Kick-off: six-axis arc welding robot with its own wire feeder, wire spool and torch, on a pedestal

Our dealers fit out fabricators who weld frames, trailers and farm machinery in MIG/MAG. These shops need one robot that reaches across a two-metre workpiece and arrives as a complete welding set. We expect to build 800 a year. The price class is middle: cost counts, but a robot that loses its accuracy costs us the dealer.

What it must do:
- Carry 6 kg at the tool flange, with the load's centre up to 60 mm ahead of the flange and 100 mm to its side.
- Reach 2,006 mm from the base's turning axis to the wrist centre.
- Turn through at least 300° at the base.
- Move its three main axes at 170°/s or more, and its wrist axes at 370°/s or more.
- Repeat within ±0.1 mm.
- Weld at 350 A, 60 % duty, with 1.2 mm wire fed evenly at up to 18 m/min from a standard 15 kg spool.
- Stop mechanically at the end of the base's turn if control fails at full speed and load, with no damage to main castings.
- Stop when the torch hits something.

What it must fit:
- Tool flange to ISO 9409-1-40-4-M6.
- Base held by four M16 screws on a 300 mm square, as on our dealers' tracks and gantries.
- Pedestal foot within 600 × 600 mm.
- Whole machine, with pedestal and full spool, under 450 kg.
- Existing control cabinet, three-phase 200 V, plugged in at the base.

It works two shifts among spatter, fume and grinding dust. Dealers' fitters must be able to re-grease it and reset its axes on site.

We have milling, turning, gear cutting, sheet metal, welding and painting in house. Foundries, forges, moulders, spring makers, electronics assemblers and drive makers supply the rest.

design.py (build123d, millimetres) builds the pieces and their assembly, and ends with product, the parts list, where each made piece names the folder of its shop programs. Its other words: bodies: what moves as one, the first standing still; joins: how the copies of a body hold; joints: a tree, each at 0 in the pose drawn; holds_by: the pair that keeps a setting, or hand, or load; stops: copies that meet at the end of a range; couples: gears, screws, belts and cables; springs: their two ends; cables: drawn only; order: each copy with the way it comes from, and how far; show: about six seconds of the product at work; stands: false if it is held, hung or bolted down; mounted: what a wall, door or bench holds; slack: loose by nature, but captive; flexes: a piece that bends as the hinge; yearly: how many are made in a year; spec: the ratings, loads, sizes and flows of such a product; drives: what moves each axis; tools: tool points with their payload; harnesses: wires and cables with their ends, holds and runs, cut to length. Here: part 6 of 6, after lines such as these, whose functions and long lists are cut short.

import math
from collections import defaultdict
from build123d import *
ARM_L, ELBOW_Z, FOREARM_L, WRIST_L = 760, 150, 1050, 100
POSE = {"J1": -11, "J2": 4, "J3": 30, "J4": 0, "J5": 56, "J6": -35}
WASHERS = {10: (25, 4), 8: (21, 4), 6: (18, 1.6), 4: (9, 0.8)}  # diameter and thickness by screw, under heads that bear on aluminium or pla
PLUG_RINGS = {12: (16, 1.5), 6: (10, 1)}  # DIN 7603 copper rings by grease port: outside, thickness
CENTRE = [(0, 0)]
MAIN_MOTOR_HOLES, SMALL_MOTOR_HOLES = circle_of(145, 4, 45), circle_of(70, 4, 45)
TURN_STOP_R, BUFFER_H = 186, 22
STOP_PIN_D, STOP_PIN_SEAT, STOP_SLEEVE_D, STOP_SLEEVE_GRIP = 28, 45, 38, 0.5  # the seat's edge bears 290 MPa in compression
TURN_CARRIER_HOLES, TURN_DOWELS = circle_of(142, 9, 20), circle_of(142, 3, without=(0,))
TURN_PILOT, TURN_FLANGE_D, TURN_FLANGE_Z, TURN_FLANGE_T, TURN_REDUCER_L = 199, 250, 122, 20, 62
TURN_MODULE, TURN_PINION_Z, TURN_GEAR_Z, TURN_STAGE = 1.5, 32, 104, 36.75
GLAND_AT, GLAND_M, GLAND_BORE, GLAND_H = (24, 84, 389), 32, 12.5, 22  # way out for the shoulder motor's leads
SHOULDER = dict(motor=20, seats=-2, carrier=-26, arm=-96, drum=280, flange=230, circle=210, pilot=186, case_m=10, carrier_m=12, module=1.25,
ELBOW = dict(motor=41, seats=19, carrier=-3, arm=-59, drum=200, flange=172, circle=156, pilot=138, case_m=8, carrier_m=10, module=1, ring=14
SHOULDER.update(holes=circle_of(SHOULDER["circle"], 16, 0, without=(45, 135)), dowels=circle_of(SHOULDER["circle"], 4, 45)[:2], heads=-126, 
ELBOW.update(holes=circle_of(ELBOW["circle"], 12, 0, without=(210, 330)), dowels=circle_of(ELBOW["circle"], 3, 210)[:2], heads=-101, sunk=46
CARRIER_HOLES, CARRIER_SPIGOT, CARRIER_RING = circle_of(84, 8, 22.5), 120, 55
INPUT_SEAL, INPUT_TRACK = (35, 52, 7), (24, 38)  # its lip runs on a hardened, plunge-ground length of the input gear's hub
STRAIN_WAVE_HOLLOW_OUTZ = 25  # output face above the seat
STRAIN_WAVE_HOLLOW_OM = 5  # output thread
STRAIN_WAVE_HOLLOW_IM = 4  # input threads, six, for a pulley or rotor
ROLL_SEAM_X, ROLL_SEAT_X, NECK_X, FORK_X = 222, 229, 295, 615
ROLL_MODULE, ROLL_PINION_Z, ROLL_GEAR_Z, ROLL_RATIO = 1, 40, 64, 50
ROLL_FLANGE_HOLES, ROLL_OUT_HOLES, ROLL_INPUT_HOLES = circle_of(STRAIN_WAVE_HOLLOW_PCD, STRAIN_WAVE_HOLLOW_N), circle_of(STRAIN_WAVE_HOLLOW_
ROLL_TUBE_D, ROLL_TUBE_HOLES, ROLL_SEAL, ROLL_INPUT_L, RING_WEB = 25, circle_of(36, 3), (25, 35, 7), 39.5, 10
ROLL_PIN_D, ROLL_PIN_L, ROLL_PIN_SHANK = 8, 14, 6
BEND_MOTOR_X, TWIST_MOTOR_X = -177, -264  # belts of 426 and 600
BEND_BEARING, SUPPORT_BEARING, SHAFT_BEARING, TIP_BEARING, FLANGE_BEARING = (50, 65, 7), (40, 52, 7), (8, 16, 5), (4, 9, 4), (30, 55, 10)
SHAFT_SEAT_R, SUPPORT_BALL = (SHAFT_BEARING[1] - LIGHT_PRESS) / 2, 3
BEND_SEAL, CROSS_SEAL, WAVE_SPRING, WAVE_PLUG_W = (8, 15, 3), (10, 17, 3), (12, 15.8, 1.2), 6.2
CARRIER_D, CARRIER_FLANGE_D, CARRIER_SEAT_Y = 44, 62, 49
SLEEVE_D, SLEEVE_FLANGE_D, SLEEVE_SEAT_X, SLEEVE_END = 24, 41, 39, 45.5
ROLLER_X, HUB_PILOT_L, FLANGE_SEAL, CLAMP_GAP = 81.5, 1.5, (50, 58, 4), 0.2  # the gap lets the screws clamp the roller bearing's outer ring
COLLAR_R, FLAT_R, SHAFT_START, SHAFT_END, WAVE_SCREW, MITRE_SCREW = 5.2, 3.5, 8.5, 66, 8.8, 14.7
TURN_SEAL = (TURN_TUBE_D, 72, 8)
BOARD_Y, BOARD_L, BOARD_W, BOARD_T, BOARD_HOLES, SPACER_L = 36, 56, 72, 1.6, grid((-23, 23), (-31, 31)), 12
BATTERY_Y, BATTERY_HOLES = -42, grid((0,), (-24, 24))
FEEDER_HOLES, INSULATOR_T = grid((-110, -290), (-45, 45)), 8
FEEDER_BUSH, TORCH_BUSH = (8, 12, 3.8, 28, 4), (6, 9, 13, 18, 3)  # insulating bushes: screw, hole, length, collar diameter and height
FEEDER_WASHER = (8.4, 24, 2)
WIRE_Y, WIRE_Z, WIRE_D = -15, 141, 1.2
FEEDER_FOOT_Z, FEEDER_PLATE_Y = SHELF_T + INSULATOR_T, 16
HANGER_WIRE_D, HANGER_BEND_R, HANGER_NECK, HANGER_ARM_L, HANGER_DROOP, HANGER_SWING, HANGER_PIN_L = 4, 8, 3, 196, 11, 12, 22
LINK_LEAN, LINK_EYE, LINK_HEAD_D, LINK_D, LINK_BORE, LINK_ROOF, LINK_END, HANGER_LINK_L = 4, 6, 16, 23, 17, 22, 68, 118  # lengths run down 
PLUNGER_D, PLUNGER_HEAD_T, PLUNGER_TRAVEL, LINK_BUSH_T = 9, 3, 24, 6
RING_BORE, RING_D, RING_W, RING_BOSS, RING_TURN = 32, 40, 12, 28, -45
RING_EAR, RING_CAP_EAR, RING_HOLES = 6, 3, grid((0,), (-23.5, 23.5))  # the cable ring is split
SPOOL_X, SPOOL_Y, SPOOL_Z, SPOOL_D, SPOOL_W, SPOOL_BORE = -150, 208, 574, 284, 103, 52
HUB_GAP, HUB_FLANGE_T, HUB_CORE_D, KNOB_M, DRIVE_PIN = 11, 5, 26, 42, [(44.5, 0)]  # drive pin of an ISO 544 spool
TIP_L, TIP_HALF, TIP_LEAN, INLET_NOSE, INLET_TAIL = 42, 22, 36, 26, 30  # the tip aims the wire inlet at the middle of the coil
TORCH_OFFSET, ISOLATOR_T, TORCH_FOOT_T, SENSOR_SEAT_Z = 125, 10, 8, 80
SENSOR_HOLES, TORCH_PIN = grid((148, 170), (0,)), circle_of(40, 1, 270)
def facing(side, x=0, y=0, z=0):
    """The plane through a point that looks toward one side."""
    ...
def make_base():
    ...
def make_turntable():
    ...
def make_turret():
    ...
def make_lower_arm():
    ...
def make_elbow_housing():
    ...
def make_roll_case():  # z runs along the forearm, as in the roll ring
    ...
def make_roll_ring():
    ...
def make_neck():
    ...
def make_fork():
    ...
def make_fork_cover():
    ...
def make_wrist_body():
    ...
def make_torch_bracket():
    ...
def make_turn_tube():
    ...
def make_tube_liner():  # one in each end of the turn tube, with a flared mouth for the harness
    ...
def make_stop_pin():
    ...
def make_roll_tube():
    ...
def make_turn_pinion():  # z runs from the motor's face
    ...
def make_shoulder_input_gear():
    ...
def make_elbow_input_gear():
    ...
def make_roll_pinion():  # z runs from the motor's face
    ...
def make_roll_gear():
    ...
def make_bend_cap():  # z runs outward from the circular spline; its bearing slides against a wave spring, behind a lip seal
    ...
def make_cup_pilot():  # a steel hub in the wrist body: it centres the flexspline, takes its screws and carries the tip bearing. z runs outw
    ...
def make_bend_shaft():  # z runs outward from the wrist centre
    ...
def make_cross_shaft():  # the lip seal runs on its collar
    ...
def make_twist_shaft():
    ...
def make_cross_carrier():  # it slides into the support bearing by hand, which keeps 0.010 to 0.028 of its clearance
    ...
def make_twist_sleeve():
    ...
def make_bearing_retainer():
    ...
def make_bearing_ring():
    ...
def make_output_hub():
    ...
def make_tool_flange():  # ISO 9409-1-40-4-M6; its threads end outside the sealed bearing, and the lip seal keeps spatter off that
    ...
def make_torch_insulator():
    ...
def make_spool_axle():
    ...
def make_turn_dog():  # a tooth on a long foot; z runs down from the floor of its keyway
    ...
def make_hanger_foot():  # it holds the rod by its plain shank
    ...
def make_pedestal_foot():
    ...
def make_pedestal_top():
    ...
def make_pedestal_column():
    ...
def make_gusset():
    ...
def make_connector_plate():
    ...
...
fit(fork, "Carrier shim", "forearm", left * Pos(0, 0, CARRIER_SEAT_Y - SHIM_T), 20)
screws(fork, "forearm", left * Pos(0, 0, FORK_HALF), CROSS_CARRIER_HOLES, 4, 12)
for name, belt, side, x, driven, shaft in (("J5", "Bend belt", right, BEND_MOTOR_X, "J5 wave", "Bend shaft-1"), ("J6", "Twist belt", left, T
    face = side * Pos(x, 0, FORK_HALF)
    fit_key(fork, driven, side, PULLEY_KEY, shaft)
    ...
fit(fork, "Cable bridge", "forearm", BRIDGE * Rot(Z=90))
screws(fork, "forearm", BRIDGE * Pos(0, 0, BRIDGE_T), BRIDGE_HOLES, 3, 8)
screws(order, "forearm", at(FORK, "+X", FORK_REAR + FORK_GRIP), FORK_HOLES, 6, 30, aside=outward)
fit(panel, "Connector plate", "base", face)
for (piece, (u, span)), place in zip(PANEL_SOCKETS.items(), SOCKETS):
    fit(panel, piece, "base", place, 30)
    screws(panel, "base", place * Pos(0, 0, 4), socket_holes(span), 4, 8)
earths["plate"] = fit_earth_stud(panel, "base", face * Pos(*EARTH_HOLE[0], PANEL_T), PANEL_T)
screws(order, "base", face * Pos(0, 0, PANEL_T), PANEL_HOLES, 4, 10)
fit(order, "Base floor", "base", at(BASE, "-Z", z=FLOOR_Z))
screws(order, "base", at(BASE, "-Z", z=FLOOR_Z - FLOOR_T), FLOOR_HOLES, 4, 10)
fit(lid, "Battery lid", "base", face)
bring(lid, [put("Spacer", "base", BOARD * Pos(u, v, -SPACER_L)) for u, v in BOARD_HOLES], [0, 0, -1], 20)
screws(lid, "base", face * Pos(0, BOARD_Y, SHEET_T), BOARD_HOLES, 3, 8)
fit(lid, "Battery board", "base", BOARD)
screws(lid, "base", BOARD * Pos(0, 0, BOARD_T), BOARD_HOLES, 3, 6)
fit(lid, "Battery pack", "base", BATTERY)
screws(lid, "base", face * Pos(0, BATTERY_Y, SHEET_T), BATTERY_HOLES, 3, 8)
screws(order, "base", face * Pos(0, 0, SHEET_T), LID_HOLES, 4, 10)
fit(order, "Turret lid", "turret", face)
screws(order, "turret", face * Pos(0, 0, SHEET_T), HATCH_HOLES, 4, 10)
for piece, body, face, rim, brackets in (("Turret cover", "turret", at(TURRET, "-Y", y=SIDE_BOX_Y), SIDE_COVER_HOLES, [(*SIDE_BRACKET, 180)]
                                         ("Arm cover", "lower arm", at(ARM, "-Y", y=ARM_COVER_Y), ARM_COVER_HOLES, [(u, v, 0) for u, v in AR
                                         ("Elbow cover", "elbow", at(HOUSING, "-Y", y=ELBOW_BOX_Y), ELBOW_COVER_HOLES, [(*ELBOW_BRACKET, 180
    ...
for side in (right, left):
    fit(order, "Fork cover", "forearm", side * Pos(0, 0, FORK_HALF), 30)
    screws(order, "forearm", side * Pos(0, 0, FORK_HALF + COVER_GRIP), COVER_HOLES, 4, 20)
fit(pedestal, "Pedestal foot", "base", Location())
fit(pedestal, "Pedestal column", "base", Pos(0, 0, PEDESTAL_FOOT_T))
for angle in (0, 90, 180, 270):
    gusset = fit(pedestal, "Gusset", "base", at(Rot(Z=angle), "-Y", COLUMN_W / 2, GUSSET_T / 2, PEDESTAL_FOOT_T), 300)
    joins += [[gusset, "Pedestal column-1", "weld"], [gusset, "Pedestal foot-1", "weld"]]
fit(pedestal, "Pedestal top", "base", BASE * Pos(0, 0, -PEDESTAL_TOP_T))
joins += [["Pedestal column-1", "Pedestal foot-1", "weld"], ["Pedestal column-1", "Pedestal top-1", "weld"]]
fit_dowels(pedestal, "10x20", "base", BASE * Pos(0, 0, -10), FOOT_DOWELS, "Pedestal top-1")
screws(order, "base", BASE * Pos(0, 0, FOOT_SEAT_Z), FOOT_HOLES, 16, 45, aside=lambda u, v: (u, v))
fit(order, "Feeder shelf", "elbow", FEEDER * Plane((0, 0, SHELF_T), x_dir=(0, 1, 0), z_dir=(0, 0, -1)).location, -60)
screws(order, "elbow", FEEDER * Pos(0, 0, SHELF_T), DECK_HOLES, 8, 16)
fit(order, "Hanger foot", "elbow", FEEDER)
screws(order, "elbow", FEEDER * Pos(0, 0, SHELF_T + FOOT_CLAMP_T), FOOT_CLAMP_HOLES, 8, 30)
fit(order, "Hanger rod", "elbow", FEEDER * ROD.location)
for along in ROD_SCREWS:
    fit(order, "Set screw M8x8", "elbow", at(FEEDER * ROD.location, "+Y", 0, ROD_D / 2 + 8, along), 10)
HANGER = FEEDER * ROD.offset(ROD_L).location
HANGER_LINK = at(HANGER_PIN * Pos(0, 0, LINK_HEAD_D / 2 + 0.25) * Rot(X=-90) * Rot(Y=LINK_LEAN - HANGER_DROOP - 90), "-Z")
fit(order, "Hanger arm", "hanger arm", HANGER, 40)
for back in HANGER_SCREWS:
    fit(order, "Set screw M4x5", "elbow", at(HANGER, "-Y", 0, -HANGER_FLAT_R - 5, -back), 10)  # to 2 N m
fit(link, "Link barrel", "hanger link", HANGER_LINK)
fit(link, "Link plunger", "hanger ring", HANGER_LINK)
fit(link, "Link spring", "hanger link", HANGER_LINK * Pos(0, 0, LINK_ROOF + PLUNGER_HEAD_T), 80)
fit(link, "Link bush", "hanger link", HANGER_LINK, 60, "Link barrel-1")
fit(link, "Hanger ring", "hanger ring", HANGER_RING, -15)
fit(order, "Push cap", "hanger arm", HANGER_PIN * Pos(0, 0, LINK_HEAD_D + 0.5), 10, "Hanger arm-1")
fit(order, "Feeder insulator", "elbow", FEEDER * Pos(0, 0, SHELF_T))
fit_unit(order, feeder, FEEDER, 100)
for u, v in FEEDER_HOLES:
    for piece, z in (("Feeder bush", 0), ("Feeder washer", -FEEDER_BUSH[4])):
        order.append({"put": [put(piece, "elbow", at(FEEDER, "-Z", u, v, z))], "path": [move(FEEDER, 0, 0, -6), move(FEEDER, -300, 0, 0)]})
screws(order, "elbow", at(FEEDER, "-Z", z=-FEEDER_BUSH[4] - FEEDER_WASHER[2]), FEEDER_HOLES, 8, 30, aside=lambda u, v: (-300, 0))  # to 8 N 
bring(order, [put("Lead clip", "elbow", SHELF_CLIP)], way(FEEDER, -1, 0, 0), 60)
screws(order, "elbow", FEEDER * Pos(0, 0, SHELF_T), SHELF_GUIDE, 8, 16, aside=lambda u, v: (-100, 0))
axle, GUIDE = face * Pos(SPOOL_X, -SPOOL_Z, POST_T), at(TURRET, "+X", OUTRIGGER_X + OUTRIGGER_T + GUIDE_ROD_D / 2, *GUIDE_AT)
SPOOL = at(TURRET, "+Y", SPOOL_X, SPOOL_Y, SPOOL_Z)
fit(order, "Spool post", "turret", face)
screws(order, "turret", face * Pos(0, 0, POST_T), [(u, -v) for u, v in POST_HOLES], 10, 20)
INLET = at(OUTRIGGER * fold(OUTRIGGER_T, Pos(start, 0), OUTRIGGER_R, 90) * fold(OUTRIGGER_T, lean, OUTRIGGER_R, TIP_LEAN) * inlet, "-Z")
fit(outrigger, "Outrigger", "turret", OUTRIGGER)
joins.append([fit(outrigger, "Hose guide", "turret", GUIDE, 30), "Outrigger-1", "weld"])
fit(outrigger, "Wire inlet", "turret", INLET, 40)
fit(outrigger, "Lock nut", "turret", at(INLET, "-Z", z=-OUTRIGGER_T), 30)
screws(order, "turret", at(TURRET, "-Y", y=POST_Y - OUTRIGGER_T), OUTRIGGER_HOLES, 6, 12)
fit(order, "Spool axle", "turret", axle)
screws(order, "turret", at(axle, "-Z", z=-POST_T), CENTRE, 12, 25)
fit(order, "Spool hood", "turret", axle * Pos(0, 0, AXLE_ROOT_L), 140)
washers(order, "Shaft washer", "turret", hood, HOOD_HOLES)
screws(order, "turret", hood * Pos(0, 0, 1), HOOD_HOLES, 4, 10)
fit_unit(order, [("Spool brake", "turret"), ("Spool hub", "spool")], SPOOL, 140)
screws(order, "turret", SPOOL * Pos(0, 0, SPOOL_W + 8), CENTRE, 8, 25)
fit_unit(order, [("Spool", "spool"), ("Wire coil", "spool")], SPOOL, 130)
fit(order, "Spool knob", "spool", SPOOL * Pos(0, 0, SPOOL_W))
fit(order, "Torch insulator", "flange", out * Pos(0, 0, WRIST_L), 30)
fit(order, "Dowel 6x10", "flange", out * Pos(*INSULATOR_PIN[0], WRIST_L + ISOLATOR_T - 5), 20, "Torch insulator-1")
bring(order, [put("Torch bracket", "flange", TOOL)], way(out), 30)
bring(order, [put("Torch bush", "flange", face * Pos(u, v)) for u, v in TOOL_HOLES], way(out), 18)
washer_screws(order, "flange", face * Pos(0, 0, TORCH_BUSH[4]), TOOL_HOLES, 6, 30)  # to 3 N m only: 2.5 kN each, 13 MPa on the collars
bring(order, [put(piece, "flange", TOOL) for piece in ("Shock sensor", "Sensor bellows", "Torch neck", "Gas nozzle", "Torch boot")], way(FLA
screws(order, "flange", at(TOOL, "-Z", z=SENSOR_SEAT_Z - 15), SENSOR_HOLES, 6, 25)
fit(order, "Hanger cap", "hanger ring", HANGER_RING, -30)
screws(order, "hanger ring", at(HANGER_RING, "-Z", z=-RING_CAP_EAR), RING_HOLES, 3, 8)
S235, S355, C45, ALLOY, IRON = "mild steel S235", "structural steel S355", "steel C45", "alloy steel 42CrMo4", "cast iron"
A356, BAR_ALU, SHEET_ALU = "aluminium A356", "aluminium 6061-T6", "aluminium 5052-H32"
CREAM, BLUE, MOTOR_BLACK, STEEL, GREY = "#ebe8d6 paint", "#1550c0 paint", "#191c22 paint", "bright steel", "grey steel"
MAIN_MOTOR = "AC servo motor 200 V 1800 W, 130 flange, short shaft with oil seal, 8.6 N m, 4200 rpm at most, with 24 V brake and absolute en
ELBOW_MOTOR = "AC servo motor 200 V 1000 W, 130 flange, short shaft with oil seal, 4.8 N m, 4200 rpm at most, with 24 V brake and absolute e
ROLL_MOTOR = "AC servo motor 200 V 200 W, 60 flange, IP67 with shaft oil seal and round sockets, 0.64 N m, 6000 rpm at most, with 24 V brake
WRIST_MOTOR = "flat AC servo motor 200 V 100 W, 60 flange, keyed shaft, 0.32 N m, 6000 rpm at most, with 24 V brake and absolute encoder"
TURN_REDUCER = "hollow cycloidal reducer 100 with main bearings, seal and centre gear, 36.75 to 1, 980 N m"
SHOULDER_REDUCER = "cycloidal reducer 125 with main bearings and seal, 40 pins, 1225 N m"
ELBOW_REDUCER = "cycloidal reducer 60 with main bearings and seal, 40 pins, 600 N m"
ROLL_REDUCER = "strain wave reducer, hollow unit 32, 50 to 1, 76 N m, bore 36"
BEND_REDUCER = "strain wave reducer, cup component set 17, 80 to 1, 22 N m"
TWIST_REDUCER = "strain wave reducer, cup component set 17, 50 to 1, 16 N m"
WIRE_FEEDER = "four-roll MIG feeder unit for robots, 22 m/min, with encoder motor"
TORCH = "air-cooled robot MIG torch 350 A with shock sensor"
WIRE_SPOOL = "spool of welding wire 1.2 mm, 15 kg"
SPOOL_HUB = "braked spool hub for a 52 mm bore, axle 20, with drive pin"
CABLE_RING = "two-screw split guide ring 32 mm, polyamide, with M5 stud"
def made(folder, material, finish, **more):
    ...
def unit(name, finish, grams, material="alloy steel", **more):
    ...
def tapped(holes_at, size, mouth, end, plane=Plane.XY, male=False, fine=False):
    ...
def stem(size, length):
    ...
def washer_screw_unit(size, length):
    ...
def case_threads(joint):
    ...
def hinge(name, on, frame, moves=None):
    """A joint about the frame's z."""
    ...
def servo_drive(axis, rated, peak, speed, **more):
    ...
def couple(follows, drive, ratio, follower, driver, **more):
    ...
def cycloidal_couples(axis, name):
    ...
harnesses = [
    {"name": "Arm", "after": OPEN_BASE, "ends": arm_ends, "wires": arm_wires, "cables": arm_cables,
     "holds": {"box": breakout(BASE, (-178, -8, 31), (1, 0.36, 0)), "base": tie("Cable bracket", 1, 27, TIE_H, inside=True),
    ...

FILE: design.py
# The welding wire runs from the spool through the insulated inlet, and from there in its conduit to the feeder
cables = [
    {"d": 12, "finish": "#1f7ad8 plastic",
     "through": [["elbow", point(FEEDER, *(CONDUIT_BEND @ 1)), way(FEEDER, *(CONDUIT_BEND % 1))], ["lower arm", point(TURRET, 59, 0, 1168), way(TURRET, 0.15, 0, -1)],
                 ["turret", point(TURRET, -60, 60, 815), way(TURRET, -1, 0.2, -0.5)], ["turret", point(TURRET, -205, 150, 752), way(TURRET, -1, 0.8, -0.3)],
                 ["turret", point(GUIDE, 8, 12), way(GUIDE, 1, -0.3, -1)], ["turret", point(TURRET, -470, 487, 410), way(TURRET, -1, 0.2, 0)],
                 ["turret", point(INLET, z=INLET_TAIL), way(INLET, z=-1)]]},
    {"d": WIRE_D, "finish": "copper", "through": [["turret", point(INLET, z=INLET_TAIL), way(INLET, z=-1)], ["turret", point(SPOOL, 68, -110.5, SPOOL_W / 2), way(INLET, z=-1)]]},
]


def copies(name, piece):
    return [place * piece for place in places[name]]


if __name__ == "__main__":
    assembly = Compound(children=[
        *copies("Pedestal foot", make_pedestal_foot()),  # Pedestal foot
        *copies("Pedestal column", make_pedestal_column()),  # Pedestal column
        *copies("Gusset", make_gusset()),  # Gusset
        *copies("Pedestal top", make_pedestal_top()),  # Pedestal top
        *copies("Base", make_base()),  # Base

        *copies("Turntable", make_turntable()),  # Turntable
        *copies("Turret", make_turret()),  # Turret
        *copies("Lower arm", make_lower_arm()),  # Lower arm
        *copies("Elbow housing", make_elbow_housing()),  # Elbow housing
        *copies("Neck", make_neck()),  # Neck
        *copies("Fork", make_fork()),  # Fork
        *copies("Fork cover", make_fork_cover()),  # Fork cover
        *copies("Wrist body", make_wrist_body()),  # Wrist body
        *copies("Torch bracket", make_torch_bracket()),  # Torch bracket
        *copies("Turn tube", make_turn_tube()),  # Turn tube
        *copies("Roll tube", make_roll_tube()),  # Roll tube
        *copies("Turn pinion", make_turn_pinion()),  # Turn pinion
        *copies("Shoulder input gear", make_shoulder_input_gear()),  # Shoulder input gear
        *copies("Elbow input gear", make_elbow_input_gear()),  # Elbow input gear
        *copies("Roll pinion", make_roll_pinion()),  # Roll pinion
        *copies("Roll gear", make_roll_gear()),  # Roll gear
        *copies("Roll case", make_roll_case()),  # Roll case
        *copies("Roll ring", make_roll_ring()),  # Roll ring
        *copies("Bend cap", make_bend_cap()),  # Bend cap
        *copies("Bend shaft", make_bend_shaft()),  # Bend shaft
        *copies("Cross shaft", make_cross_shaft()),  # Cross shaft
        *copies("Twist shaft", make_twist_shaft()),  # Twist shaft
        *copies("Cross carrier", make_cross_carrier()),  # Cross carrier
        *copies("Twist sleeve", make_twist_sleeve()),  # Twist sleeve
        *copies("Bearing retainer", make_bearing_retainer()),  # Bearing retainer
        *copies("Bearing ring", make_bearing_ring()),  # Bearing ring
        *copies("Output hub", make_output_hub()),  # Output hub
        *copies("Tool flange", make_tool_flange()),  # Tool flange
        *copies("Torch insulator", make_torch_insulator()),  # Torch insulator
        *copies("Spool axle", make_spool_axle()),  # Spool axle
        *copies("Connector plate", make_connector_plate()),  # Connector plate
        *copies("Battery lid", make_battery_lid()),  # Battery lid
        *copies("Turret lid", make_turret_lid()),  # Turret lid
        *copies("Turret cover", make_turret_cover()),  # Turret cover
        *copies("Arm cover", make_arm_cover()),  # Arm cover
        *copies("Elbow cover", make_elbow_cover()),  # Elbow cover
        *copies("Motor plate", make_motor_plate()),  # Motor plate
        *copies("Cable bracket", make_cable_bracket()),  # Cable bracket
        *copies("Cover bracket", make_cover_bracket()),  # Cover bracket
        *copies("Cable stand", make_cable_stand()),  # Cable stand
        *copies("Cable bridge", make_cable_bridge()),  # Cable bridge
        *copies("End washer", make_end_washer()),  # End washer
        *copies("Turn dog", make_turn_dog()),  # Turn dog
        *copies("Feeder shelf", make_feeder_shelf()),  # Feeder shelf
        *copies("Feeder insulator", make_feeder_insulator()),  # Feeder insulator
        *copies("Spool post", make_spool_post()),  # Spool post
        *copies("Outrigger", make_outrigger()),  # Outrigger
        *copies("Spool hood", make_spool_hood()),  # Spool hood
        *copies("Hanger rod", make_hanger_rod()),  # Hanger rod
        *copies("Battery board", make_battery_board()),  # Battery board
        *copies("Tube liner", make_tube_liner()),  # Tube liner
        *copies("Cup pilot", make_cup_pilot()),  # Cup pilot
        *copies("Carrier shim", make_carrier_shim()),  # Carrier shim
        *copies("Hub shim", make_hub_shim()),  # Hub shim
        *copies("Elbow striker", make_elbow_striker()),  # Elbow striker
        *copies("Hanger foot", make_hanger_foot()),  # Hanger foot
        *copies("Stop pin", make_stop_pin()),  # Stop pin
        *copies("Base floor", make_base_floor()),  # Base floor
        *copies("Hanger arm", make_hanger_arm()),  # Hanger arm
        *copies("Link barrel", make_link_barrel()),  # Link barrel
        *copies("Link plunger", make_link_plunger()),  # Link plunger
        *copies("Link bush", make_link_bush()),  # Link bush
        *copies("Link spring", make_link_spring()),  # Link spring
        *copies("Hose guide", make_hose_guide()),  # Hose guide
        *copies("Main motor stator", servo_stator("Main motor")),  # Main motor stator
        *copies("Main motor rotor", servo_rotor("Main motor")),  # Main motor rotor
        *copies("Main motor brake", servo_brake("Main motor")),  # Main motor brake
        *copies("Main motor encoder", servo_encoder("Main motor")),  # Main motor encoder
        *copies("Elbow motor stator", make_elbow_motor_stator()),  # Elbow motor stator
        *copies("Elbow motor rotor", servo_rotor("Elbow motor")),  # Elbow motor rotor
        *copies("Elbow motor brake", make_elbow_motor_brake()),  # Elbow motor brake
        *copies("Elbow motor encoder", make_elbow_motor_encoder()),  # Elbow motor encoder
        *copies("Roll motor stator", servo_stator("Roll motor")),  # Roll motor stator
        *copies("Roll motor rotor", servo_rotor("Roll motor")),  # Roll motor rotor
        *copies("Roll motor brake", servo_brake("Roll motor")),  # Roll motor brake
        *copies("Roll motor encoder", servo_encoder("Roll motor")),  # Roll motor encoder
        *copies("Wrist motor stator", servo_stator("Wrist motor")),  # Wrist motor stator
        *copies("Wrist motor rotor", servo_rotor("Wrist motor")),  # Wrist motor rotor
        *copies("Wrist motor brake", servo_brake("Wrist motor")),  # Wrist motor brake
        *copies("Wrist motor encoder", servo_encoder("Wrist motor")),  # Wrist motor encoder
        *copies("Turn reducer case", make_turn_reducer_case()),  # Turn reducer case
        *copies("Turn reducer carrier", make_turn_reducer_carrier()),  # Turn reducer carrier
        *copies("Turn centre gear", make_turn_centre_gear()),  # Turn centre gear
        *copies("Shoulder reducer case", reducer_case(SHOULDER)),  # Shoulder reducer case
        *copies("Shoulder reducer carrier", reducer_carrier(SHOULDER)),  # Shoulder reducer carrier
        *copies("Shoulder crank", reducer_crank(SHOULDER)),  # Shoulder crank
        *copies("Elbow reducer case", reducer_case(ELBOW)),  # Elbow reducer case
        *copies("Elbow reducer carrier", reducer_carrier(ELBOW)),  # Elbow reducer carrier
        *copies("Elbow crank", reducer_crank(ELBOW)),  # Elbow crank
        *copies("Roll reducer housing", make_strain_wave_hollow_housing()),  # Roll reducer housing
        *copies("Roll reducer output", make_strain_wave_hollow_output()),  # Roll reducer output
        *copies("Roll reducer input", make_strain_wave_hollow_input_shaft()),  # Roll reducer input
        *copies("Bend circular spline", make_circular_spline()),  # Bend circular spline
        *copies("Bend flexspline", make_flexspline()),  # Bend flexspline
        *copies("Bend wave generator", wave_generator(flat=False)),  # Bend wave generator
        *copies("Twist circular spline", make_circular_spline()),  # Twist circular spline
        *copies("Twist flexspline", make_flexspline()),  # Twist flexspline
        *copies("Twist wave generator", wave_generator(flat=True)),  # Twist wave generator
        *copies("Mitre gear", make_mitre_gear()),  # Mitre gear
        *copies("Pulley", make_pulley()),  # Pulley
        *copies("Bend belt", timing_belt(-BEND_MOTOR_X)),  # Bend belt
        *copies("Twist belt", timing_belt(-TWIST_MOTOR_X)),  # Twist belt
        *copies("Bend bearing inner", bearing_ring(BEND_BEARING, outer=False)),  # Bend bearing inner
        *copies("Bend bearing outer", bearing_ring(BEND_BEARING, outer=True)),  # Bend bearing outer
        *copies("Support bearing inner", bearing_ring(SUPPORT_BEARING, outer=False, ball=SUPPORT_BALL)),  # Support bearing inner
        *copies("Support bearing outer", bearing_ring(SUPPORT_BEARING, outer=True, ball=SUPPORT_BALL)),  # Support bearing outer
        *copies("Flange bearing inner", bearing_ring(FLANGE_BEARING, outer=False)),  # Flange bearing inner
        *copies("Flange bearing outer", bearing_ring(FLANGE_BEARING, outer=True)),  # Flange bearing outer
        *copies("Shaft bearing inner", bearing_ring(SHAFT_BEARING, outer=False)),  # Shaft bearing inner
        *copies("Shaft bearing outer", bearing_ring(SHAFT_BEARING, outer=True)),  # Shaft bearing outer
        *copies("Tip bearing inner", bearing_ring(TIP_BEARING, outer=False)),  # Tip bearing inner
        *copies("Tip bearing outer", bearing_ring(TIP_BEARING, outer=True)),  # Tip bearing outer
        *copies("Turn seal", lip_seal(TURN_SEAL)),  # Turn seal
        *copies("Input seal", lip_seal(INPUT_SEAL)),  # Input seal
        *copies("Roll seal", lip_seal(ROLL_SEAL)),  # Roll seal
        *copies("Flange seal", lip_seal(FLANGE_SEAL)),  # Flange seal
        *copies("Bend seal", lip_seal(BEND_SEAL)),  # Bend seal
        *copies("Cross seal", lip_seal(CROSS_SEAL)),  # Cross seal
        *copies("Wave spring", make_wave_spring()),  # Wave spring
        *copies("Shoulder buffer", buffer(42)),  # Shoulder buffer
        *copies("Elbow buffer", buffer(34)),  # Elbow buffer
        *copies("Power socket", panel_socket("Power socket")),  # Power socket
        *copies("Signal socket", panel_socket("Signal socket")),  # Signal socket
        *copies("Battery pack", make_battery_pack()),  # Battery pack
        *copies("Spacer", hexagon(5.5, 3, SPACER_L)),  # Spacer
        *copies("Feeder frame", make_feeder_frame()),  # Feeder frame
        *copies("Feeder motor", make_feeder_motor()),  # Feeder motor
        *copies("Feeder gear cap", make_feeder_gear_cap()),  # Feeder gear cap
        *copies("Feeder outlet", make_feeder_outlet()),  # Feeder outlet
        *copies("Feeder boot", make_feeder_boot()),  # Feeder boot
        *copies("Feeder cuff", make_feeder_cuff()),  # Feeder cuff
        *copies("Feeder inlet boot", make_feeder_inlet_boot()),  # Feeder inlet boot
        *copies("Feeder roll", make_feeder_roll()),  # Feeder roll
        *copies("Feeder lever", make_feeder_lever()),  # Feeder lever
        *copies("Feeder knob", make_feeder_knob()),  # Feeder knob
        *copies("Feeder straightener", make_feeder_straightener()),  # Feeder straightener
        *copies("Feeder valve", make_feeder_valve()),  # Feeder valve
        *copies("Feeder valve coil", make_feeder_valve_coil()),  # Feeder valve coil
        *copies("Feeder terminal box", make_feeder_terminal_box()),  # Feeder terminal box
        *copies("Push cap", make_push_cap()),  # Push cap
        *copies("Hanger ring", make_hanger_ring()),  # Hanger ring
        *copies("Hanger cap", make_hanger_cap()),  # Hanger cap
        *copies("Shock sensor", make_shock_sensor()),  # Shock sensor
        *copies("Sensor bellows", make_sensor_bellows()),  # Sensor bellows
        *copies("Torch neck", make_torch_neck()),  # Torch neck
        *copies("Gas nozzle", make_gas_nozzle()),  # Gas nozzle
        *copies("Torch boot", make_torch_boot()),  # Torch boot
        *copies("Spool", make_spool()),  # Spool
        *copies("Wire coil", make_wire_coil()),  # Wire coil
        *copies("Spool hub", make_spool_hub()),  # Spool hub
        *copies("Spool brake", make_spool_brake()),  # Spool brake
        *copies("Spool knob", make_spool_knob()),  # Spool knob
        *copies("Lead clip", make_lead_clip()),  # Lead clip
        *copies("Shaft washer", plain_ring(4.3, 12, 1)),  # Shaft washer
        *copies("Nut M4", hexagon(7, 4, 3.2)),  # Nut M4
        *copies("Screw plug", set_screw(10, 10)),  # Screw plug
        *copies("Set screw M3x4", set_screw(3, 4)),  # Set screw M3x4
        *copies("Set screw M4x5", set_screw(4, 5)),  # Set screw M4x5
        *copies("Set screw M8x8", set_screw(8, 8)),  # Set screw M8x8
        *copies("Locating pin", make_locating_pin()),  # Locating pin
        *copies("Dowel 6x10", dowel(6, 10)),  # Dowel 6x10
        *copies("Dowel 6x16", dowel(6, 16)),  # Dowel 6x16
        *copies("Dowel 8x20", dowel(8, 20)),  # Dowel 8x20
        *copies("Dowel 10x20", dowel(10, 20)),  # Dowel 10x20
        *copies("Diamond pin 4x10", diamond_pin(4, 10)),  # Diamond pin 4x10
        *copies("Diamond pin 6x16", diamond_pin(6, 16)),  # Diamond pin 6x16
        *copies("Diamond pin 8x20", diamond_pin(8, 20)),  # Diamond pin 8x20
        *copies("Diamond pin 10x20", diamond_pin(10, 20)),  # Diamond pin 10x20
        *copies("O-ring 55x2", o_ring(55)),  # O-ring 55x2
        *copies("O-ring 105x2", o_ring(105)),  # O-ring 105x2
        *copies("O-ring 140x2", o_ring(140)),  # O-ring 140x2
        *copies("O-ring 190x2", o_ring(190)),  # O-ring 190x2
        *copies("O-ring 205x2", o_ring(205)),  # O-ring 205x2
        *copies("Stop sleeve", plain_ring(STOP_PIN_D - STOP_SLEEVE_GRIP, STOP_SLEEVE_D, BUFFER_H)),  # Stop sleeve
        *copies("Carrier washer", plain_ring(10.5, *WASHERS[10])),  # Carrier washer
        *copies("Shaft key", make_shaft_key()),  # Shaft key
        *copies("Earth bar", make_earth_bar()),  # Earth bar
        *copies("Ear clip", make_ear_clip()),  # Ear clip
        *copies("Feeder washer", plain_ring(*FEEDER_WASHER)),  # Feeder washer
        *copies("Grease plug", make_grease_plug()),  # Grease plug
        *copies("Sealing ring 12", plain_ring(12.2, *PLUG_RINGS[12])),  # Sealing ring 12
        *copies("Sealing ring 6", plain_ring(6.2, *PLUG_RINGS[6])),  # Sealing ring 6
        *copies("Cable gland", bulkhead(GLAND_M, 12, 36, 34, GLAND_H, GLAND_BORE)),  # Cable gland
        *copies("Sensor socket", bulkhead(16, 12, 19, 15, 12)),  # Sensor socket
        *copies("Feeder socket", bulkhead(20, 12, 24, 20, 12)),  # Feeder socket
        *copies("Blanking plug", bulkhead(16, 10, 22, 14, 8)),  # Blanking plug
        *copies("Wire inlet", bulkhead(16, INLET_NOSE, 22, 18, INLET_TAIL, 3)),  # Wire inlet
        *copies("Lock nut", hexagon(22, 16, 4)),  # Lock nut
        *copies("Feeder bush", insulating_bush(*FEEDER_BUSH)),  # Feeder bush
        *copies("Torch bush", insulating_bush(*TORCH_BUSH)),  # Torch bush
        *copies("Screw M3x6", cap_screw(3, 6)),  # Screw M3x6
        *copies("Screw M3x8", cap_screw(3, 8)),  # Screw M3x8
        *copies("Screw M3x10", cap_screw(3, 10)),  # Screw M3x10
        *copies("Screw M3x12", cap_screw(3, 12)),  # Screw M3x12
        *copies("Screw M3x16", cap_screw(3, 16)),  # Screw M3x16
        *copies("Screw M4x6", cap_screw(4, 6)),  # Screw M4x6
        *copies("Screw M4x8", cap_screw(4, 8)),  # Screw M4x8
        *copies("Screw M4x10", cap_screw(4, 10)),  # Screw M4x10
        *copies("Screw M4x12", cap_screw(4, 12)),  # Screw M4x12
        *copies("Screw M4x20", cap_screw(4, 20)),  # Screw M4x20
        *copies("Screw M5x10", cap_screw(5, 10)),  # Screw M5x10
        *copies("Screw M5x12", cap_screw(5, 12)),  # Screw M5x12
        *copies("Screw M5x16", cap_screw(5, 16)),  # Screw M5x16
        *copies("Screw M5x25", cap_screw(5, 25)),  # Screw M5x25
        *copies("Screw M6x6", cap_screw(6, 6)),  # Screw M6x6
        *copies("Screw M6x12", cap_screw(6, 12)),  # Screw M6x12
        *copies("Screw M6x20", cap_screw(6, 20)),  # Screw M6x20
        *copies("Screw M6x25", cap_screw(6, 25)),  # Screw M6x25
        *copies("Screw M6x30", cap_screw(6, 30)),  # Screw M6x30
        *copies("Screw M6x60", cap_screw(6, 60)),  # Screw M6x60
        *copies("Screw M6x100", cap_screw(6, 100)),  # Screw M6x100
        *copies("Screw M6x120", cap_screw(6, 120)),  # Screw M6x120
        *copies("Screw M8x16", cap_screw(8, 16)),  # Screw M8x16
        *copies("Screw M8x25", cap_screw(8, 25)),  # Screw M8x25
        *copies("Screw M8x30", cap_screw(8, 30)),  # Screw M8x30
        *copies("Screw M10x20", cap_screw(10, 20)),  # Screw M10x20
        *copies("Screw M10x25", cap_screw(10, 25)),  # Screw M10x25
        *copies("Screw M10x35", cap_screw(10, 35)),  # Screw M10x35
        *copies("Screw M10x40", cap_screw(10, 40)),  # Screw M10x40
        *copies("Screw M10x50", cap_screw(10, 50)),  # Screw M10x50
        *copies("Screw M12x25", cap_screw(12, 25)),  # Screw M12x25
        *copies("Screw M12x40", cap_screw(12, 40)),  # Screw M12x40
        *copies("Screw M16x45", cap_screw(16, 45)),  # Screw M16x45
        *copies("Washer screw M4x25", washer_screw(4, 25)),  # Washer screw M4x25
        *copies("Washer screw M6x12", washer_screw(6, 12)),  # Washer screw M6x12
        *copies("Washer screw M6x30", washer_screw(6, 30)),  # Washer screw M6x30
        *copies("Washer screw M8x60", washer_screw(8, 60)),  # Washer screw M8x60
        *copies("Washer screw M10x50", washer_screw(10, 50)),  # Washer screw M10x50
    ])

product = {
    "name": "Six-axis arc welding robot, long-reach version (FD-V6L type, 6 kg, 2006 mm)",
    "yearly": 800,
    "pieces": {
        "Pedestal foot": made("pedestal_foot", S235, BLUE),
        "Pedestal column": made("pedestal_column", S235, BLUE),
        "Gusset": made("gusset", S235, BLUE),
        "Pedestal top": made("pedestal_top", S235, BLUE),
        "Base": made("base", IRON, CREAM),
        "Turntable": made("turntable", IRON, "black paint"),
        "Turret": made("turret", IRON, CREAM),
        "Lower arm": made("lower_arm", A356, CREAM),
        "Elbow housing": made("elbow_housing", A356, CREAM),
        "Neck": made("neck", A356, CREAM),
        "Fork": made("fork", A356, CREAM),
        "Fork cover": made("fork_cover", A356, CREAM),
        "Wrist body": made("wrist_body", A356, CREAM),
        "Torch bracket": made("torch_bracket", A356, "black paint"),
        "Turn tube": made("turn_tube", C45, "bright steel"),
        "Roll tube": made("roll_tube", C45, "bright steel"),
        "Turn pinion": made("turn_pinion", ALLOY, "bright steel"),
        "Shoulder input gear": made("shoulder_input_gear", ALLOY, "bright steel"),
        "Elbow input gear": made("elbow_input_gear", ALLOY, "bright steel"),
        "Roll pinion": made("roll_pinion", ALLOY, "bright steel"),
        "Roll gear": made("roll_gear", ALLOY, "bright steel"),
        "Roll case": made("roll_case", A356, CREAM),
        "Roll ring": made("roll_ring", A356, CREAM),
        "Bend cap": made("bend_cap", BAR_ALU, "aluminium"),
        "Bend shaft": made("bend_shaft", ALLOY, "bright steel"),
        "Cross shaft": made("cross_shaft", ALLOY, "bright steel"),
        "Twist shaft": made("twist_shaft", ALLOY, "bright steel"),
        "Cross carrier": made("cross_carrier", BAR_ALU, "aluminium"),
        "Twist sleeve": made("twist_sleeve", BAR_ALU, "aluminium"),
        "Bearing retainer": made("bearing_retainer", C45, "blackened steel"),
        "Bearing ring": made("bearing_ring", C45, "blackened steel"),
        "Output hub": made("output_hub", C45, "bright steel"),
        "Tool flange": made("tool_flange", ALLOY, "nickel"),
        "Torch insulator": made("torch_insulator", "phenolic laminate", "light grey plastic"),
        "Spool axle": made("spool_axle", C45, "zinc steel"),
        "Connector plate": made("connector_plate", S235, "black paint"),
        "Battery lid": made("battery_lid", S235, CREAM),
        "Turret lid": made("turret_lid", S235, CREAM),
        "Turret cover": made("turret_cover", S235, CREAM),
        "Arm cover": made("arm_cover", SHEET_ALU, CREAM),
        "Elbow cover": made("elbow_cover", SHEET_ALU, CREAM),
        "Motor plate": made("motor_plate", S235, "zinc steel"),
        "Cable bracket": made("cable_bracket", S235, "zinc steel"),
        "Cover bracket": made("cover_bracket", S235, "zinc steel"),
        "Cable stand": made("cable_stand", S235, "zinc steel"),
        "Cable bridge": made("cable_bridge", S235, "zinc steel"),
        "End washer": made("end_washer", S235, "zinc steel"),
        "Turn dog": made("turn_dog", C45, "blackened steel"),
        "Feeder shelf": made("feeder_shelf", S355, CREAM),
        "Feeder insulator": made("feeder_insulator", "acetal (POM)", "black plastic"),
        "Spool post": made("spool_post", S235, CREAM),
        "Outrigger": made("outrigger", S355, CREAM),
        "Spool hood": made("spool_hood", "PETG", "clear"),
        "Hanger rod": made("hanger_rod", ALLOY, "blackened steel"),
        "Battery board": made("battery_board", "FR4", "green"),
        "Tube liner": made("tube_liner", "acetal (POM)", "white plastic"),
        "Cup pilot": made("cup_pilot", ALLOY, "bright steel"),
        "Carrier shim": made("carrier_shim", "stainless steel 304", "bright steel"),
        "Elbow striker": made("elbow_striker", S355, CREAM),
        "Hanger foot": made("hanger_foot", BAR_ALU, "black anodised aluminium"),
        "Stop pin": made("stop_pin", S355, "blackened steel"),
        "Base floor": made("base_floor", S235, "zinc steel"),
        "Hanger arm": made("hanger_arm", "spring steel", "grey steel", flexible=True),
        "Link barrel": made("link_barrel", BAR_ALU, "aluminium"),
        "Link plunger": made("link_plunger", C45, "blackened steel"),
        "Link bush": made("link_bush", "phosphor bronze", "bronze"),
        "Link spring": made("link_spring", "spring steel", "bright steel"),
        "Hose guide": made("hose_guide", S235, CREAM),
        "Hub shim": made("hub_shim", "stainless steel 304", "bright steel"),
        "Main motor stator": unit(MAIN_MOTOR, MOTOR_BLACK, 5600),
        "Main motor rotor": unit(MAIN_MOTOR, STEEL, 2200, threads=tapped(CENTRE, 6, 30, 8)),
        "Main motor brake": unit(MAIN_MOTOR, MOTOR_BLACK, 1700),
        "Main motor encoder": unit(MAIN_MOTOR, MOTOR_BLACK, 400),
        "Elbow motor stator": unit(ELBOW_MOTOR, MOTOR_BLACK, 4000),
        "Elbow motor rotor": unit(ELBOW_MOTOR, STEEL, 1600, threads=tapped(CENTRE, 6, 30, 8)),
        "Elbow motor brake": unit(ELBOW_MOTOR, MOTOR_BLACK, 1500),
        "Elbow motor encoder": unit(ELBOW_MOTOR, MOTOR_BLACK, 500),
        "Roll motor stator": unit(ROLL_MOTOR, MOTOR_BLACK, 720),
        "Roll motor rotor": unit(ROLL_MOTOR, STEEL, 260),
        "Roll motor brake": unit(ROLL_MOTOR, MOTOR_BLACK, 380),
        "Roll motor encoder": unit(ROLL_MOTOR, MOTOR_BLACK, 90),
        "Wrist motor stator": unit(WRIST_MOTOR, MOTOR_BLACK, 420, threads=tapped(SMALL_MOTOR_HOLES, 4, 0, -6)),
        "Wrist motor rotor": unit(WRIST_MOTOR, STEEL, 160),
        "Wrist motor brake": unit(WRIST_MOTOR, MOTOR_BLACK, 250),
        "Wrist motor encoder": unit(WRIST_MOTOR, MOTOR_BLACK, 70),
        "Turn reducer case": unit(TURN_REDUCER, GREY, 8500),
        "Turn reducer carrier": unit(TURN_REDUCER, STEEL, 9000, threads=tapped(TURN_CARRIER_HOLES, 12, 0, 22)),
        "Turn centre gear": unit(TURN_REDUCER, STEEL, 2400),
        "Shoulder reducer case": unit(SHOULDER_REDUCER, GREY, 5000, threads=case_threads(SHOULDER)),
        "Shoulder reducer carrier": unit(SHOULDER_REDUCER, STEEL, 9000, threads=tapped(CARRIER_HOLES, SHOULDER["carrier_m"], -3, 22)),
        "Shoulder crank": unit(SHOULDER_REDUCER, STEEL, 500),
        "Elbow reducer case": unit(ELBOW_REDUCER, GREY, 2900, threads=case_threads(ELBOW)),
        "Elbow reducer carrier": unit(ELBOW_REDUCER, STEEL, 4300, threads=tapped(CARRIER_HOLES, ELBOW["carrier_m"], -3, 22)),
        "Elbow crank": unit(ELBOW_REDUCER, STEEL, 300),
        "Roll reducer housing": unit(ROLL_REDUCER, GREY, 3060),
        "Roll reducer output": unit(ROLL_REDUCER, STEEL, 900, "bearing steel", threads=tapped(ROLL_OUT_HOLES, STRAIN_WAVE_HOLLOW_OM, STRAIN_WAVE_HOLLOW_OUTZ, STRAIN_WAVE_HOLLOW_OUTZ - 7.5)),
        "Roll reducer input": unit(ROLL_REDUCER, STEEL, 400, threads=tapped(ROLL_INPUT_HOLES, STRAIN_WAVE_HOLLOW_IM, -ROLL_INPUT_L, 4.5 - ROLL_INPUT_L)),
        "Bend circular spline": unit(BEND_REDUCER, GREY, 75),
        "Bend flexspline": unit(BEND_REDUCER, STEEL, 30),
        "Bend wave generator": unit(BEND_REDUCER, STEEL, 45, threads=tapped(CENTRE, 3, 9.4, 4, facing("+X", z=WAVE_SCREW))),
        "Twist circular spline": unit(TWIST_REDUCER, GREY, 75),
        "Twist flexspline": unit(TWIST_REDUCER, STEEL, 30),
        "Twist wave generator": unit(TWIST_REDUCER, STEEL, 45),
        "Mitre gear": unit("mitre gear, module 1, 20 teeth, bore 8 with keyway, hardened", STEEL, 14, threads=tapped(CENTRE, 3, 8, 4, facing("+X", z=MITRE_SCREW))),
        "Pulley": unit("timing pulley HTD 3M, 24 teeth, 6 mm belt, bore 8 with keyway", "aluminium", 9, "aluminium", threads=tapped(CENTRE, 3, 11, 4, facing("+X"))),
        "Bend belt": unit("timing belt round-tooth 3 mm, 6 wide, endless, 426 long, 142 teeth", "black rubber", 6, "rubber", flexible=True),
        "Twist belt": unit("timing belt round-tooth 3 mm, 6 wide, endless, 600 long, 200 teeth", "black rubber", 8, "rubber", flexible=True),
        "Bend bearing inner": unit("thin section bearing 50 x 65 x 7, radial, sealed, 6.1 kN", STEEL, 16, "bearing steel"),
        "Bend bearing outer": unit("thin section bearing 50 x 65 x 7, radial, sealed, 6.1 kN", STEEL, 36, "bearing steel"),
        "Support bearing inner": unit("thin section bearing 40 x 52 x 7, radial, sealed, clearance C3, 3.4 kN", STEEL, 10, "bearing steel"),
        "Support bearing outer": unit("thin section bearing 40 x 52 x 7, radial, sealed, clearance C3, 3.4 kN", STEEL, 23, "bearing steel"),
        "Flange bearing inner": unit("crossed roller bearing 30 x 55 x 10, sealed, 7.4 kN", STEEL, 32, "bearing steel"),
        "Flange bearing outer": unit("crossed roller bearing 30 x 55 x 10, sealed, 7.4 kN", STEEL, 88, "bearing steel"),
        "Shaft bearing inner": {"bought": "BEARING 688"},
        "Shaft bearing outer": {"bought": "BEARING 688"},
        "Tip bearing inner": {"bought": "BEARING 684"},
        "Tip bearing outer": {"bought": "BEARING 684"},
        "Turn seal": unit("rotary shaft seal 55 x 72 x 8, type A, nbr", "black rubber", 24, "rubber NBR"),
        "Input seal": unit("rotary shaft seal 35 x 52 x 7, type A, nbr", "black rubber", 14, "rubber NBR"),
        "Roll seal": unit("rotary shaft seal 25 x 35 x 7, type A, nbr", "black rubber", 6, "rubber NBR"),
        "Flange seal": unit("rotary shaft seal 50 x 58 x 4, type A, nbr", "black rubber", 5, "rubber NBR"),
        "Bend seal": unit("rotary shaft seal 8 x 15 x 3, type G, nbr", "black rubber", 1, "rubber NBR"),
        "Cross seal": unit("rotary shaft seal 10 x 17 x 3, type G, nbr", "black rubber", 1, "rubber NBR"),
        "Wave spring": unit("wave spring washer for a 16 mm bearing, 2 mm free, 60 N at 1.2 mm", STEEL, 0.13, "spring steel", flexible=True),
        "Shoulder buffer": unit("urethane stop buffer 42 x 22, stud M8", "#c9a53c plastic", 42, "TPU", threads=tapped(CENTRE, 8, 0, -10, male=True)),
        "Elbow buffer": unit("urethane stop buffer 34 x 22, stud M8", "#c9a53c plastic", 34, "TPU", threads=tapped(CENTRE, 8, 0, -10, male=True)),
        "Power socket": unit("modular heavy-duty panel connector 16 B, first-make PE contact for 6 mm2, 9 crimp contacts 690 V 40 A, 12 of 690 V 10 A, 17 of 160 V 10 A", "light grey paint", 340, "aluminium"),
        "Signal socket": unit("heavy-duty panel connector 10 B, 42 crimp contacts, 250 V 10 A", "light grey paint", 240, "aluminium"),
        "Battery pack": unit("encoder battery pack, three lithium primary cells in a holder, 3.6 V 7.2 Ah, fused", "black plastic", 75, "ABS", threads=tapped(BATTERY_HOLES, 3, 0, 7)),
        "Spacer": unit("hexagon standoff M3 x 12, female both ends", "brass", 2, "brass", threads=tapped(CENTRE, 3, 0, SPACER_L)),
        "Feeder frame": unit(WIRE_FEEDER, "#3a3b3e paint", 1250, "aluminium", threads=tapped(FEEDER_HOLES, 8, FEEDER_FOOT_Z, FEEDER_FOOT_Z + 14)),
        "Feeder roll": unit(WIRE_FEEDER, STEEL, 100),
        "Feeder lever": unit(WIRE_FEEDER, "aluminium", 110, "aluminium"),
        "Feeder knob": unit(WIRE_FEEDER, "black plastic", 30, "PA6"),
        "Feeder straightener": unit(WIRE_FEEDER, "aluminium", 220, "aluminium"),
        "Feeder valve": unit(WIRE_FEEDER, "brass", 150, "brass"),
        "Feeder valve coil": unit(WIRE_FEEDER, "black plastic", 70, "copper"),
        "Feeder terminal box": unit(WIRE_FEEDER, "light grey plastic", 40, "PA6"),
        "Feeder motor": unit(WIRE_FEEDER, MOTOR_BLACK, 2200),
        "Feeder gear cap": unit(WIRE_FEEDER, "aluminium", 100, "aluminium"),
        "Feeder outlet": unit(WIRE_FEEDER, "#b8323a plastic", 250, "PA6-GF30"),
        "Feeder boot": unit(WIRE_FEEDER, "#1f66d0 plastic", 250, "PA6"),
        "Feeder cuff": unit(WIRE_FEEDER, "black plastic", 60, "PA6"),
        "Feeder inlet boot": unit(WIRE_FEEDER, "black plastic", 100, "PA6"),
        "Push cap": unit("push-on retaining cap for a 4 mm shaft", "zinc steel", 1, "spring steel"),
        "Hanger ring": unit(CABLE_RING, "black plastic", 7, "PA6", threads=tapped(RING_HOLES, 3, 0, RING_EAR) + tapped(CENTRE, 5, RING_BOSS, RING_BOSS + 8, male=True)),
        "Hanger cap": unit(CABLE_RING, "black plastic", 3, "PA6"),
        "Shock sensor": unit(TORCH, "aluminium", 480, "aluminium", threads=tapped(SENSOR_HOLES, 6, SENSOR_SEAT_Z, SENSOR_SEAT_Z + 12)),
        "Sensor bellows": unit(TORCH, "black plastic", 200, "PA6"),
        "Torch neck": unit(TORCH, "chrome", 380, "brass"),
        "Gas nozzle": unit(TORCH, "copper", 90, "copper"),
        "Torch boot": unit(TORCH, "black plastic", 200, "PA6"),
        "Spool": unit(WIRE_SPOOL, "#45484e plastic", 700, "PS"),
        "Wire coil": unit(WIRE_SPOOL, "copper", 15000),
        "Spool hub": unit(SPOOL_HUB, "black plastic", 230, "PA6", threads=tapped(CENTRE, KNOB_M, SPOOL_W - 1, SPOOL_W + 7.5, male=True, fine=True)),
        "Spool brake": unit(SPOOL_HUB, "zinc steel", 300),
        "Spool knob": unit("ring nut M42 x 1.5 of the spool hub", "white plastic", 35, "PA6", threads=tapped(CENTRE, KNOB_M, 0, 8, fine=True)),
        "Lead clip": unit("hinged pipe clip 18 mm, rubber-lined, M8", "zinc steel", 60, threads=tapped(CENTRE, 8, 0, 13)),
        "Shaft washer": unit("large washer ISO 7093 M4", "zinc steel", 1),
        "Nut M4": {"bought": "ISO4032 M4"},
        "Screw plug": {"bought": "ISO4026 M10x10"},
        "Set screw M3x4": {"bought": "ISO4026 M3x4"},
        "Set screw M4x5": {"bought": "ISO4026 M4x5"},
        "Set screw M8x8": {"bought": "ISO4026 M8x8"},
        "Locating pin": unit("hardened locating pin 8 h6 x 14, tapered tip with hexagon socket, shank M5 x 6", STEEL, 6, threads=tapped(CENTRE, STRAIN_WAVE_HOLLOW_OM, 0, -ROLL_PIN_SHANK, male=True)),
        "Dowel 6x10": {"bought": "ISO2338 6x10"},
        "Dowel 6x16": {"bought": "ISO2338 6x16"},
        "Dowel 8x20": {"bought": "ISO2338 8x20"},
        "Dowel 10x20": {"bought": "ISO2338 10x20"},
        "Diamond pin 4x10": unit("hardened diamond locating pin 4 m6 x 10, straight, head 3.98", STEEL, 0.8),
        "Diamond pin 6x16": unit("hardened diamond locating pin 6 m6 x 16, straight, head 5.96", STEEL, 3),
        "Diamond pin 8x20": unit("hardened diamond locating pin 8 m6 x 20, straight, head 7.92", STEEL, 7),
        "Diamond pin 10x20": unit("hardened diamond locating pin 10 m6 x 20, straight, head 9.92", STEEL, 10),
        "O-ring 55x2": {"bought": "ORING 55x2", "material": "rubber NBR"},
        "O-ring 105x2": {"bought": "ORING 105x2", "material": "rubber NBR"},
        "O-ring 140x2": {"bought": "ORING 140x2", "material": "rubber NBR"},

        "O-ring 190x2": {"bought": "ORING 190x2", "material": "rubber NBR"},
        "O-ring 205x2": {"bought": "ORING 205x2", "material": "rubber NBR"},
        "Stop sleeve": unit("urethane buffer sleeve 27.5 x 38 x 22, 95 Shore A", "#c9a53c plastic", 14, "TPU"),
        "Carrier washer": unit("thick washer DIN 7349 M10, hardened", "blackened steel", 13),
        "Shaft key": unit("parallel key DIN 6885 A 2 x 2 x 8", STEEL, 0.24, C45),
        "Earth bar": unit("brass earth bar 9 x 9 x 88, ten screw terminals to 10 mm2", "brass", 52, "brass"),
        "Ear clip": unit("rubber-lined P-clip DIN 3016, 9 mm, band 12, for M5", "zinc steel", 5),
        "Feeder washer": unit("large washer ISO 7093 M8", "zinc steel", 6),
        "Grease plug": unit("screw plug DIN908 M12x1.5, steel, hexagon socket 6", "zinc steel", 13, S235, threads=stem(12, 12)),
        "Sealing ring 12": unit("flat sealing ring DIN 7603 12 x 16 x 1.5, copper, for M12", "copper", 1.2, "copper"),
        "Sealing ring 6": unit("flat sealing ring DIN 7603 6 x 10 x 1, copper, for M6", "copper", 0.4, "copper"),
        "Cable gland": unit("split cable gland M32 x 1.5, IP54", "black plastic", 28, "PA6", threads=stem(GLAND_M, 12)),
        "Sensor socket": unit("panel socket M12, 4 pins, 60 V 4 A, IP67, stem M16 x 1.5", "nickel", 20, "brass", threads=stem(16, 12)),
        "Feeder socket": unit("panel socket M17, 9 pins, 60 V 8 A, IP67, stem M20 x 1.5", "nickel", 35, "brass", threads=stem(20, 12)),
        "Blanking plug": unit("hexagon blanking plug M16 x 1.5", "brass", 30, "brass", threads=stem(16, 10)),
        "Wire inlet": unit("insulating wire inlet M16 x 1.5 with ceramic mouth and coupling for 12 mm conduit", "black plastic", 25, "PA6-GF30", threads=stem(16, INLET_NOSE)),
        "Lock nut": unit("thin lock nut M16 x 1.5", "brass", 6, "brass", threads=tapped(CENTRE, 16, 0, 4, fine=True)),
        "Feeder bush": unit("insulating collar bush for M8", "black plastic", 4, "PPS-GF40"),
        "Torch bush": unit("insulating collar bush for M6", "black plastic", 1, "PPS-GF40"),
        **{f"Screw M{size}x{length}": {"bought": f"ISO4762 M{size}x{length}", "finish": "blackened steel"} for size, length in sorted(screw_sizes)},
        **{f"Washer screw M{size}x{length}": washer_screw_unit(size, length) for size, length in sorted(washer_screw_sizes)},
    },
    "bodies": dict(bodies),
    # Dowels (m6), the wrist shafts (k5) and the lip seals' rims are pressed, but drawn at their nominal sizes
    "joins": joins,
    # The ranges are the bare arm's. With the torch on, programs keep clear of the fork (J5 and J6) and of the pedestal (J2 and J3)
    "joints": [
        hinge("J1", "base", BASE * Pos(0, 0, TURN_FLANGE_Z), "turret"),
        hinge("J2", "turret", at(ARM, "+Y", y=SHOULDER["arm"]), "lower arm"),
        hinge("J3", "lower arm", at(HOUSING, "+Y", y=ELBOW["arm"]), "elbow"),
        hinge("J4", "elbow", at(BARREL, "+X", ROLL_SEAT_X), "forearm"),
        hinge("J5", "forearm", at(FORK, "+Y"), "wrist"),
        hinge("J6", "wrist", at(WRIST, "+X", ROLLER_X), "flange"),
        hinge("J1 gear", "turret", places["Turn centre gear"][0]),
        *(hinge(f"J2 crank {k + 1}", "turret", place) for k, place in enumerate(places["Shoulder crank"])),
        *(hinge(f"J3 crank {k + 1}", "elbow", place) for k, place in enumerate(places["Elbow crank"])),
        hinge("J4 gear", "elbow", places["Roll gear"][0]),
        hinge("J5 wave", "forearm", places["Bend wave generator"][0]),
        hinge("J6 wave", "wrist", at(WRIST, "+X", SLEEVE_SEAT_X)),
        # The cross shaft's bearings are in the fork; it is counted from the wrist, with which its mitre gear rolls when J5 bends
        hinge("J6 cross shaft", "wrist", at(FORK, "+Y", y=CARRIER_SEAT_Y)),
        *(hinge(f"{axis} rotor", on, motors[axis][1]) for axis, on in zip(POSE, ("turret", "turret", "elbow", "elbow", "forearm", "forearm"))),
        {**hinge("spool", "turret", SPOOL), "holds_by": ["Spool brake-1", "Spool hub-1"]},
        {**hinge("hanger arm", "elbow", at(HANGER, "+Y")), "range": [0, HANGER_SWING], "flexes": "Hanger arm-1"},
        {**hinge("hanger link", "hanger arm", at(HANGER_LINK, "+Y")), "slack": True},
        {**hinge("hanger ring", "hanger link", HANGER_LINK * Pos(0, 0, LINK_END)), "type": "slide", "range": [0, PLUNGER_TRAVEL]},
    ],
    "stops": [{"joint": "hanger ring", "at": 0, "between": ["Link plunger-1", "Link barrel-1"]}, {"joint": "hanger ring", "at": PLUNGER_TRAVEL, "between": ["Link plunger-1", "Link bush-1"]}],
    "springs": [{"copy": "Link spring-1", "from": ["hanger link", point(HANGER_LINK, z=LINK_END - LINK_BUSH_T)], "to": ["hanger ring", point(HANGER_LINK, z=LINK_ROOF + PLUNGER_HEAD_T)]}],
    "couples": [
        couple("J1 gear", "J1", TURN_STAGE, "Turn centre gear-1", "Turn reducer carrier-1", unit=True),
        couple("J1 rotor", "J1 gear", TURN_GEAR_Z / TURN_PINION_Z, "Turn pinion-1", "Turn centre gear-1"),
        *cycloidal_couples("J2", "Shoulder"),
        *cycloidal_couples("J3", "Elbow"),
        couple("J4 gear", "J4", -ROLL_RATIO, "Roll reducer input-1", "Roll reducer output-1", unit=True),
        couple("J4 rotor", "J4 gear", -ROLL_GEAR_Z / ROLL_PINION_Z, "Roll pinion-1", "Roll gear-1"),
        couple("J5 wave", "J5", 80, "Bend wave generator-1", "Bend flexspline-1", unit=True),
        {"follows": "J5 rotor", "drive": "J5 wave", "between": ["Pulley-2", "Pulley-1"], "belt": "Bend belt-1"},
        couple("J6 wave", "J6", -50, "Twist wave generator-1", "Twist flexspline-1", unit=True),
        couple("J6 cross shaft", "J6 wave", -1, "Mitre gear-2", "Mitre gear-1"),
        {"follows": "J6 rotor", "drive": "J6 cross shaft", "between": ["Pulley-4", "Pulley-3"], "belt": "Twist belt-1"},
    ],
    # At the joint: motor torque x ratio x efficiency (0.85 cycloidal, 0.7 strain wave), and no more than the reducer bears
    "drives": [
        servo_drive("J1", 870, 2450, 195), servo_drive("J2", 875, 2600, 200), servo_drive("J3", 490, 1450, 200),
        servo_drive("J4", 35, 98, 420), servo_drive("J5", 18, 43, 420), servo_drive("J6", 11, 33, 620, **{"with": "J5"}),
    ],
    "tools": [{"on": "Tool flange-1", "at": point(FLANGE, WRIST_L), "payload_kg": 6}],
    "order": order,
    "harnesses": harnesses,
    "cables": cables,
    "show": [
        {"move": {"J1": 45, "J2": -22, "J3": 4, "J5": -10, "J6": 50}, "seconds": 1.2},
        {"move": {"J1": 32, "J2": 14, "J3": -12, "J4": -25, "J5": -12, "J6": 40}, "seconds": 1},
        {"move": {"J1": -22, "J2": 8, "J3": -6, "J4": 25, "J5": -12, "J6": -40}, "seconds": 2, "steady": True},
        {"move": {"J1": -130, "J2": -28, "J3": -10, "J4": 0, "J5": -40, "J6": 0}, "seconds": 1.2},
        {"move": {"J1": 0, "J2": 0, "J3": 0, "J4": 0, "J5": 0, "J6": 0}, "seconds": 1.3},
    ],
    "stands": False,
    "mounted": ["Pedestal foot-1"],
    "spec": {"grams": 273000 + 85000 + 29000, "mates": [["Tool flange-1", "PCD 40"], ["Base-1", "holes 300"]]},
}
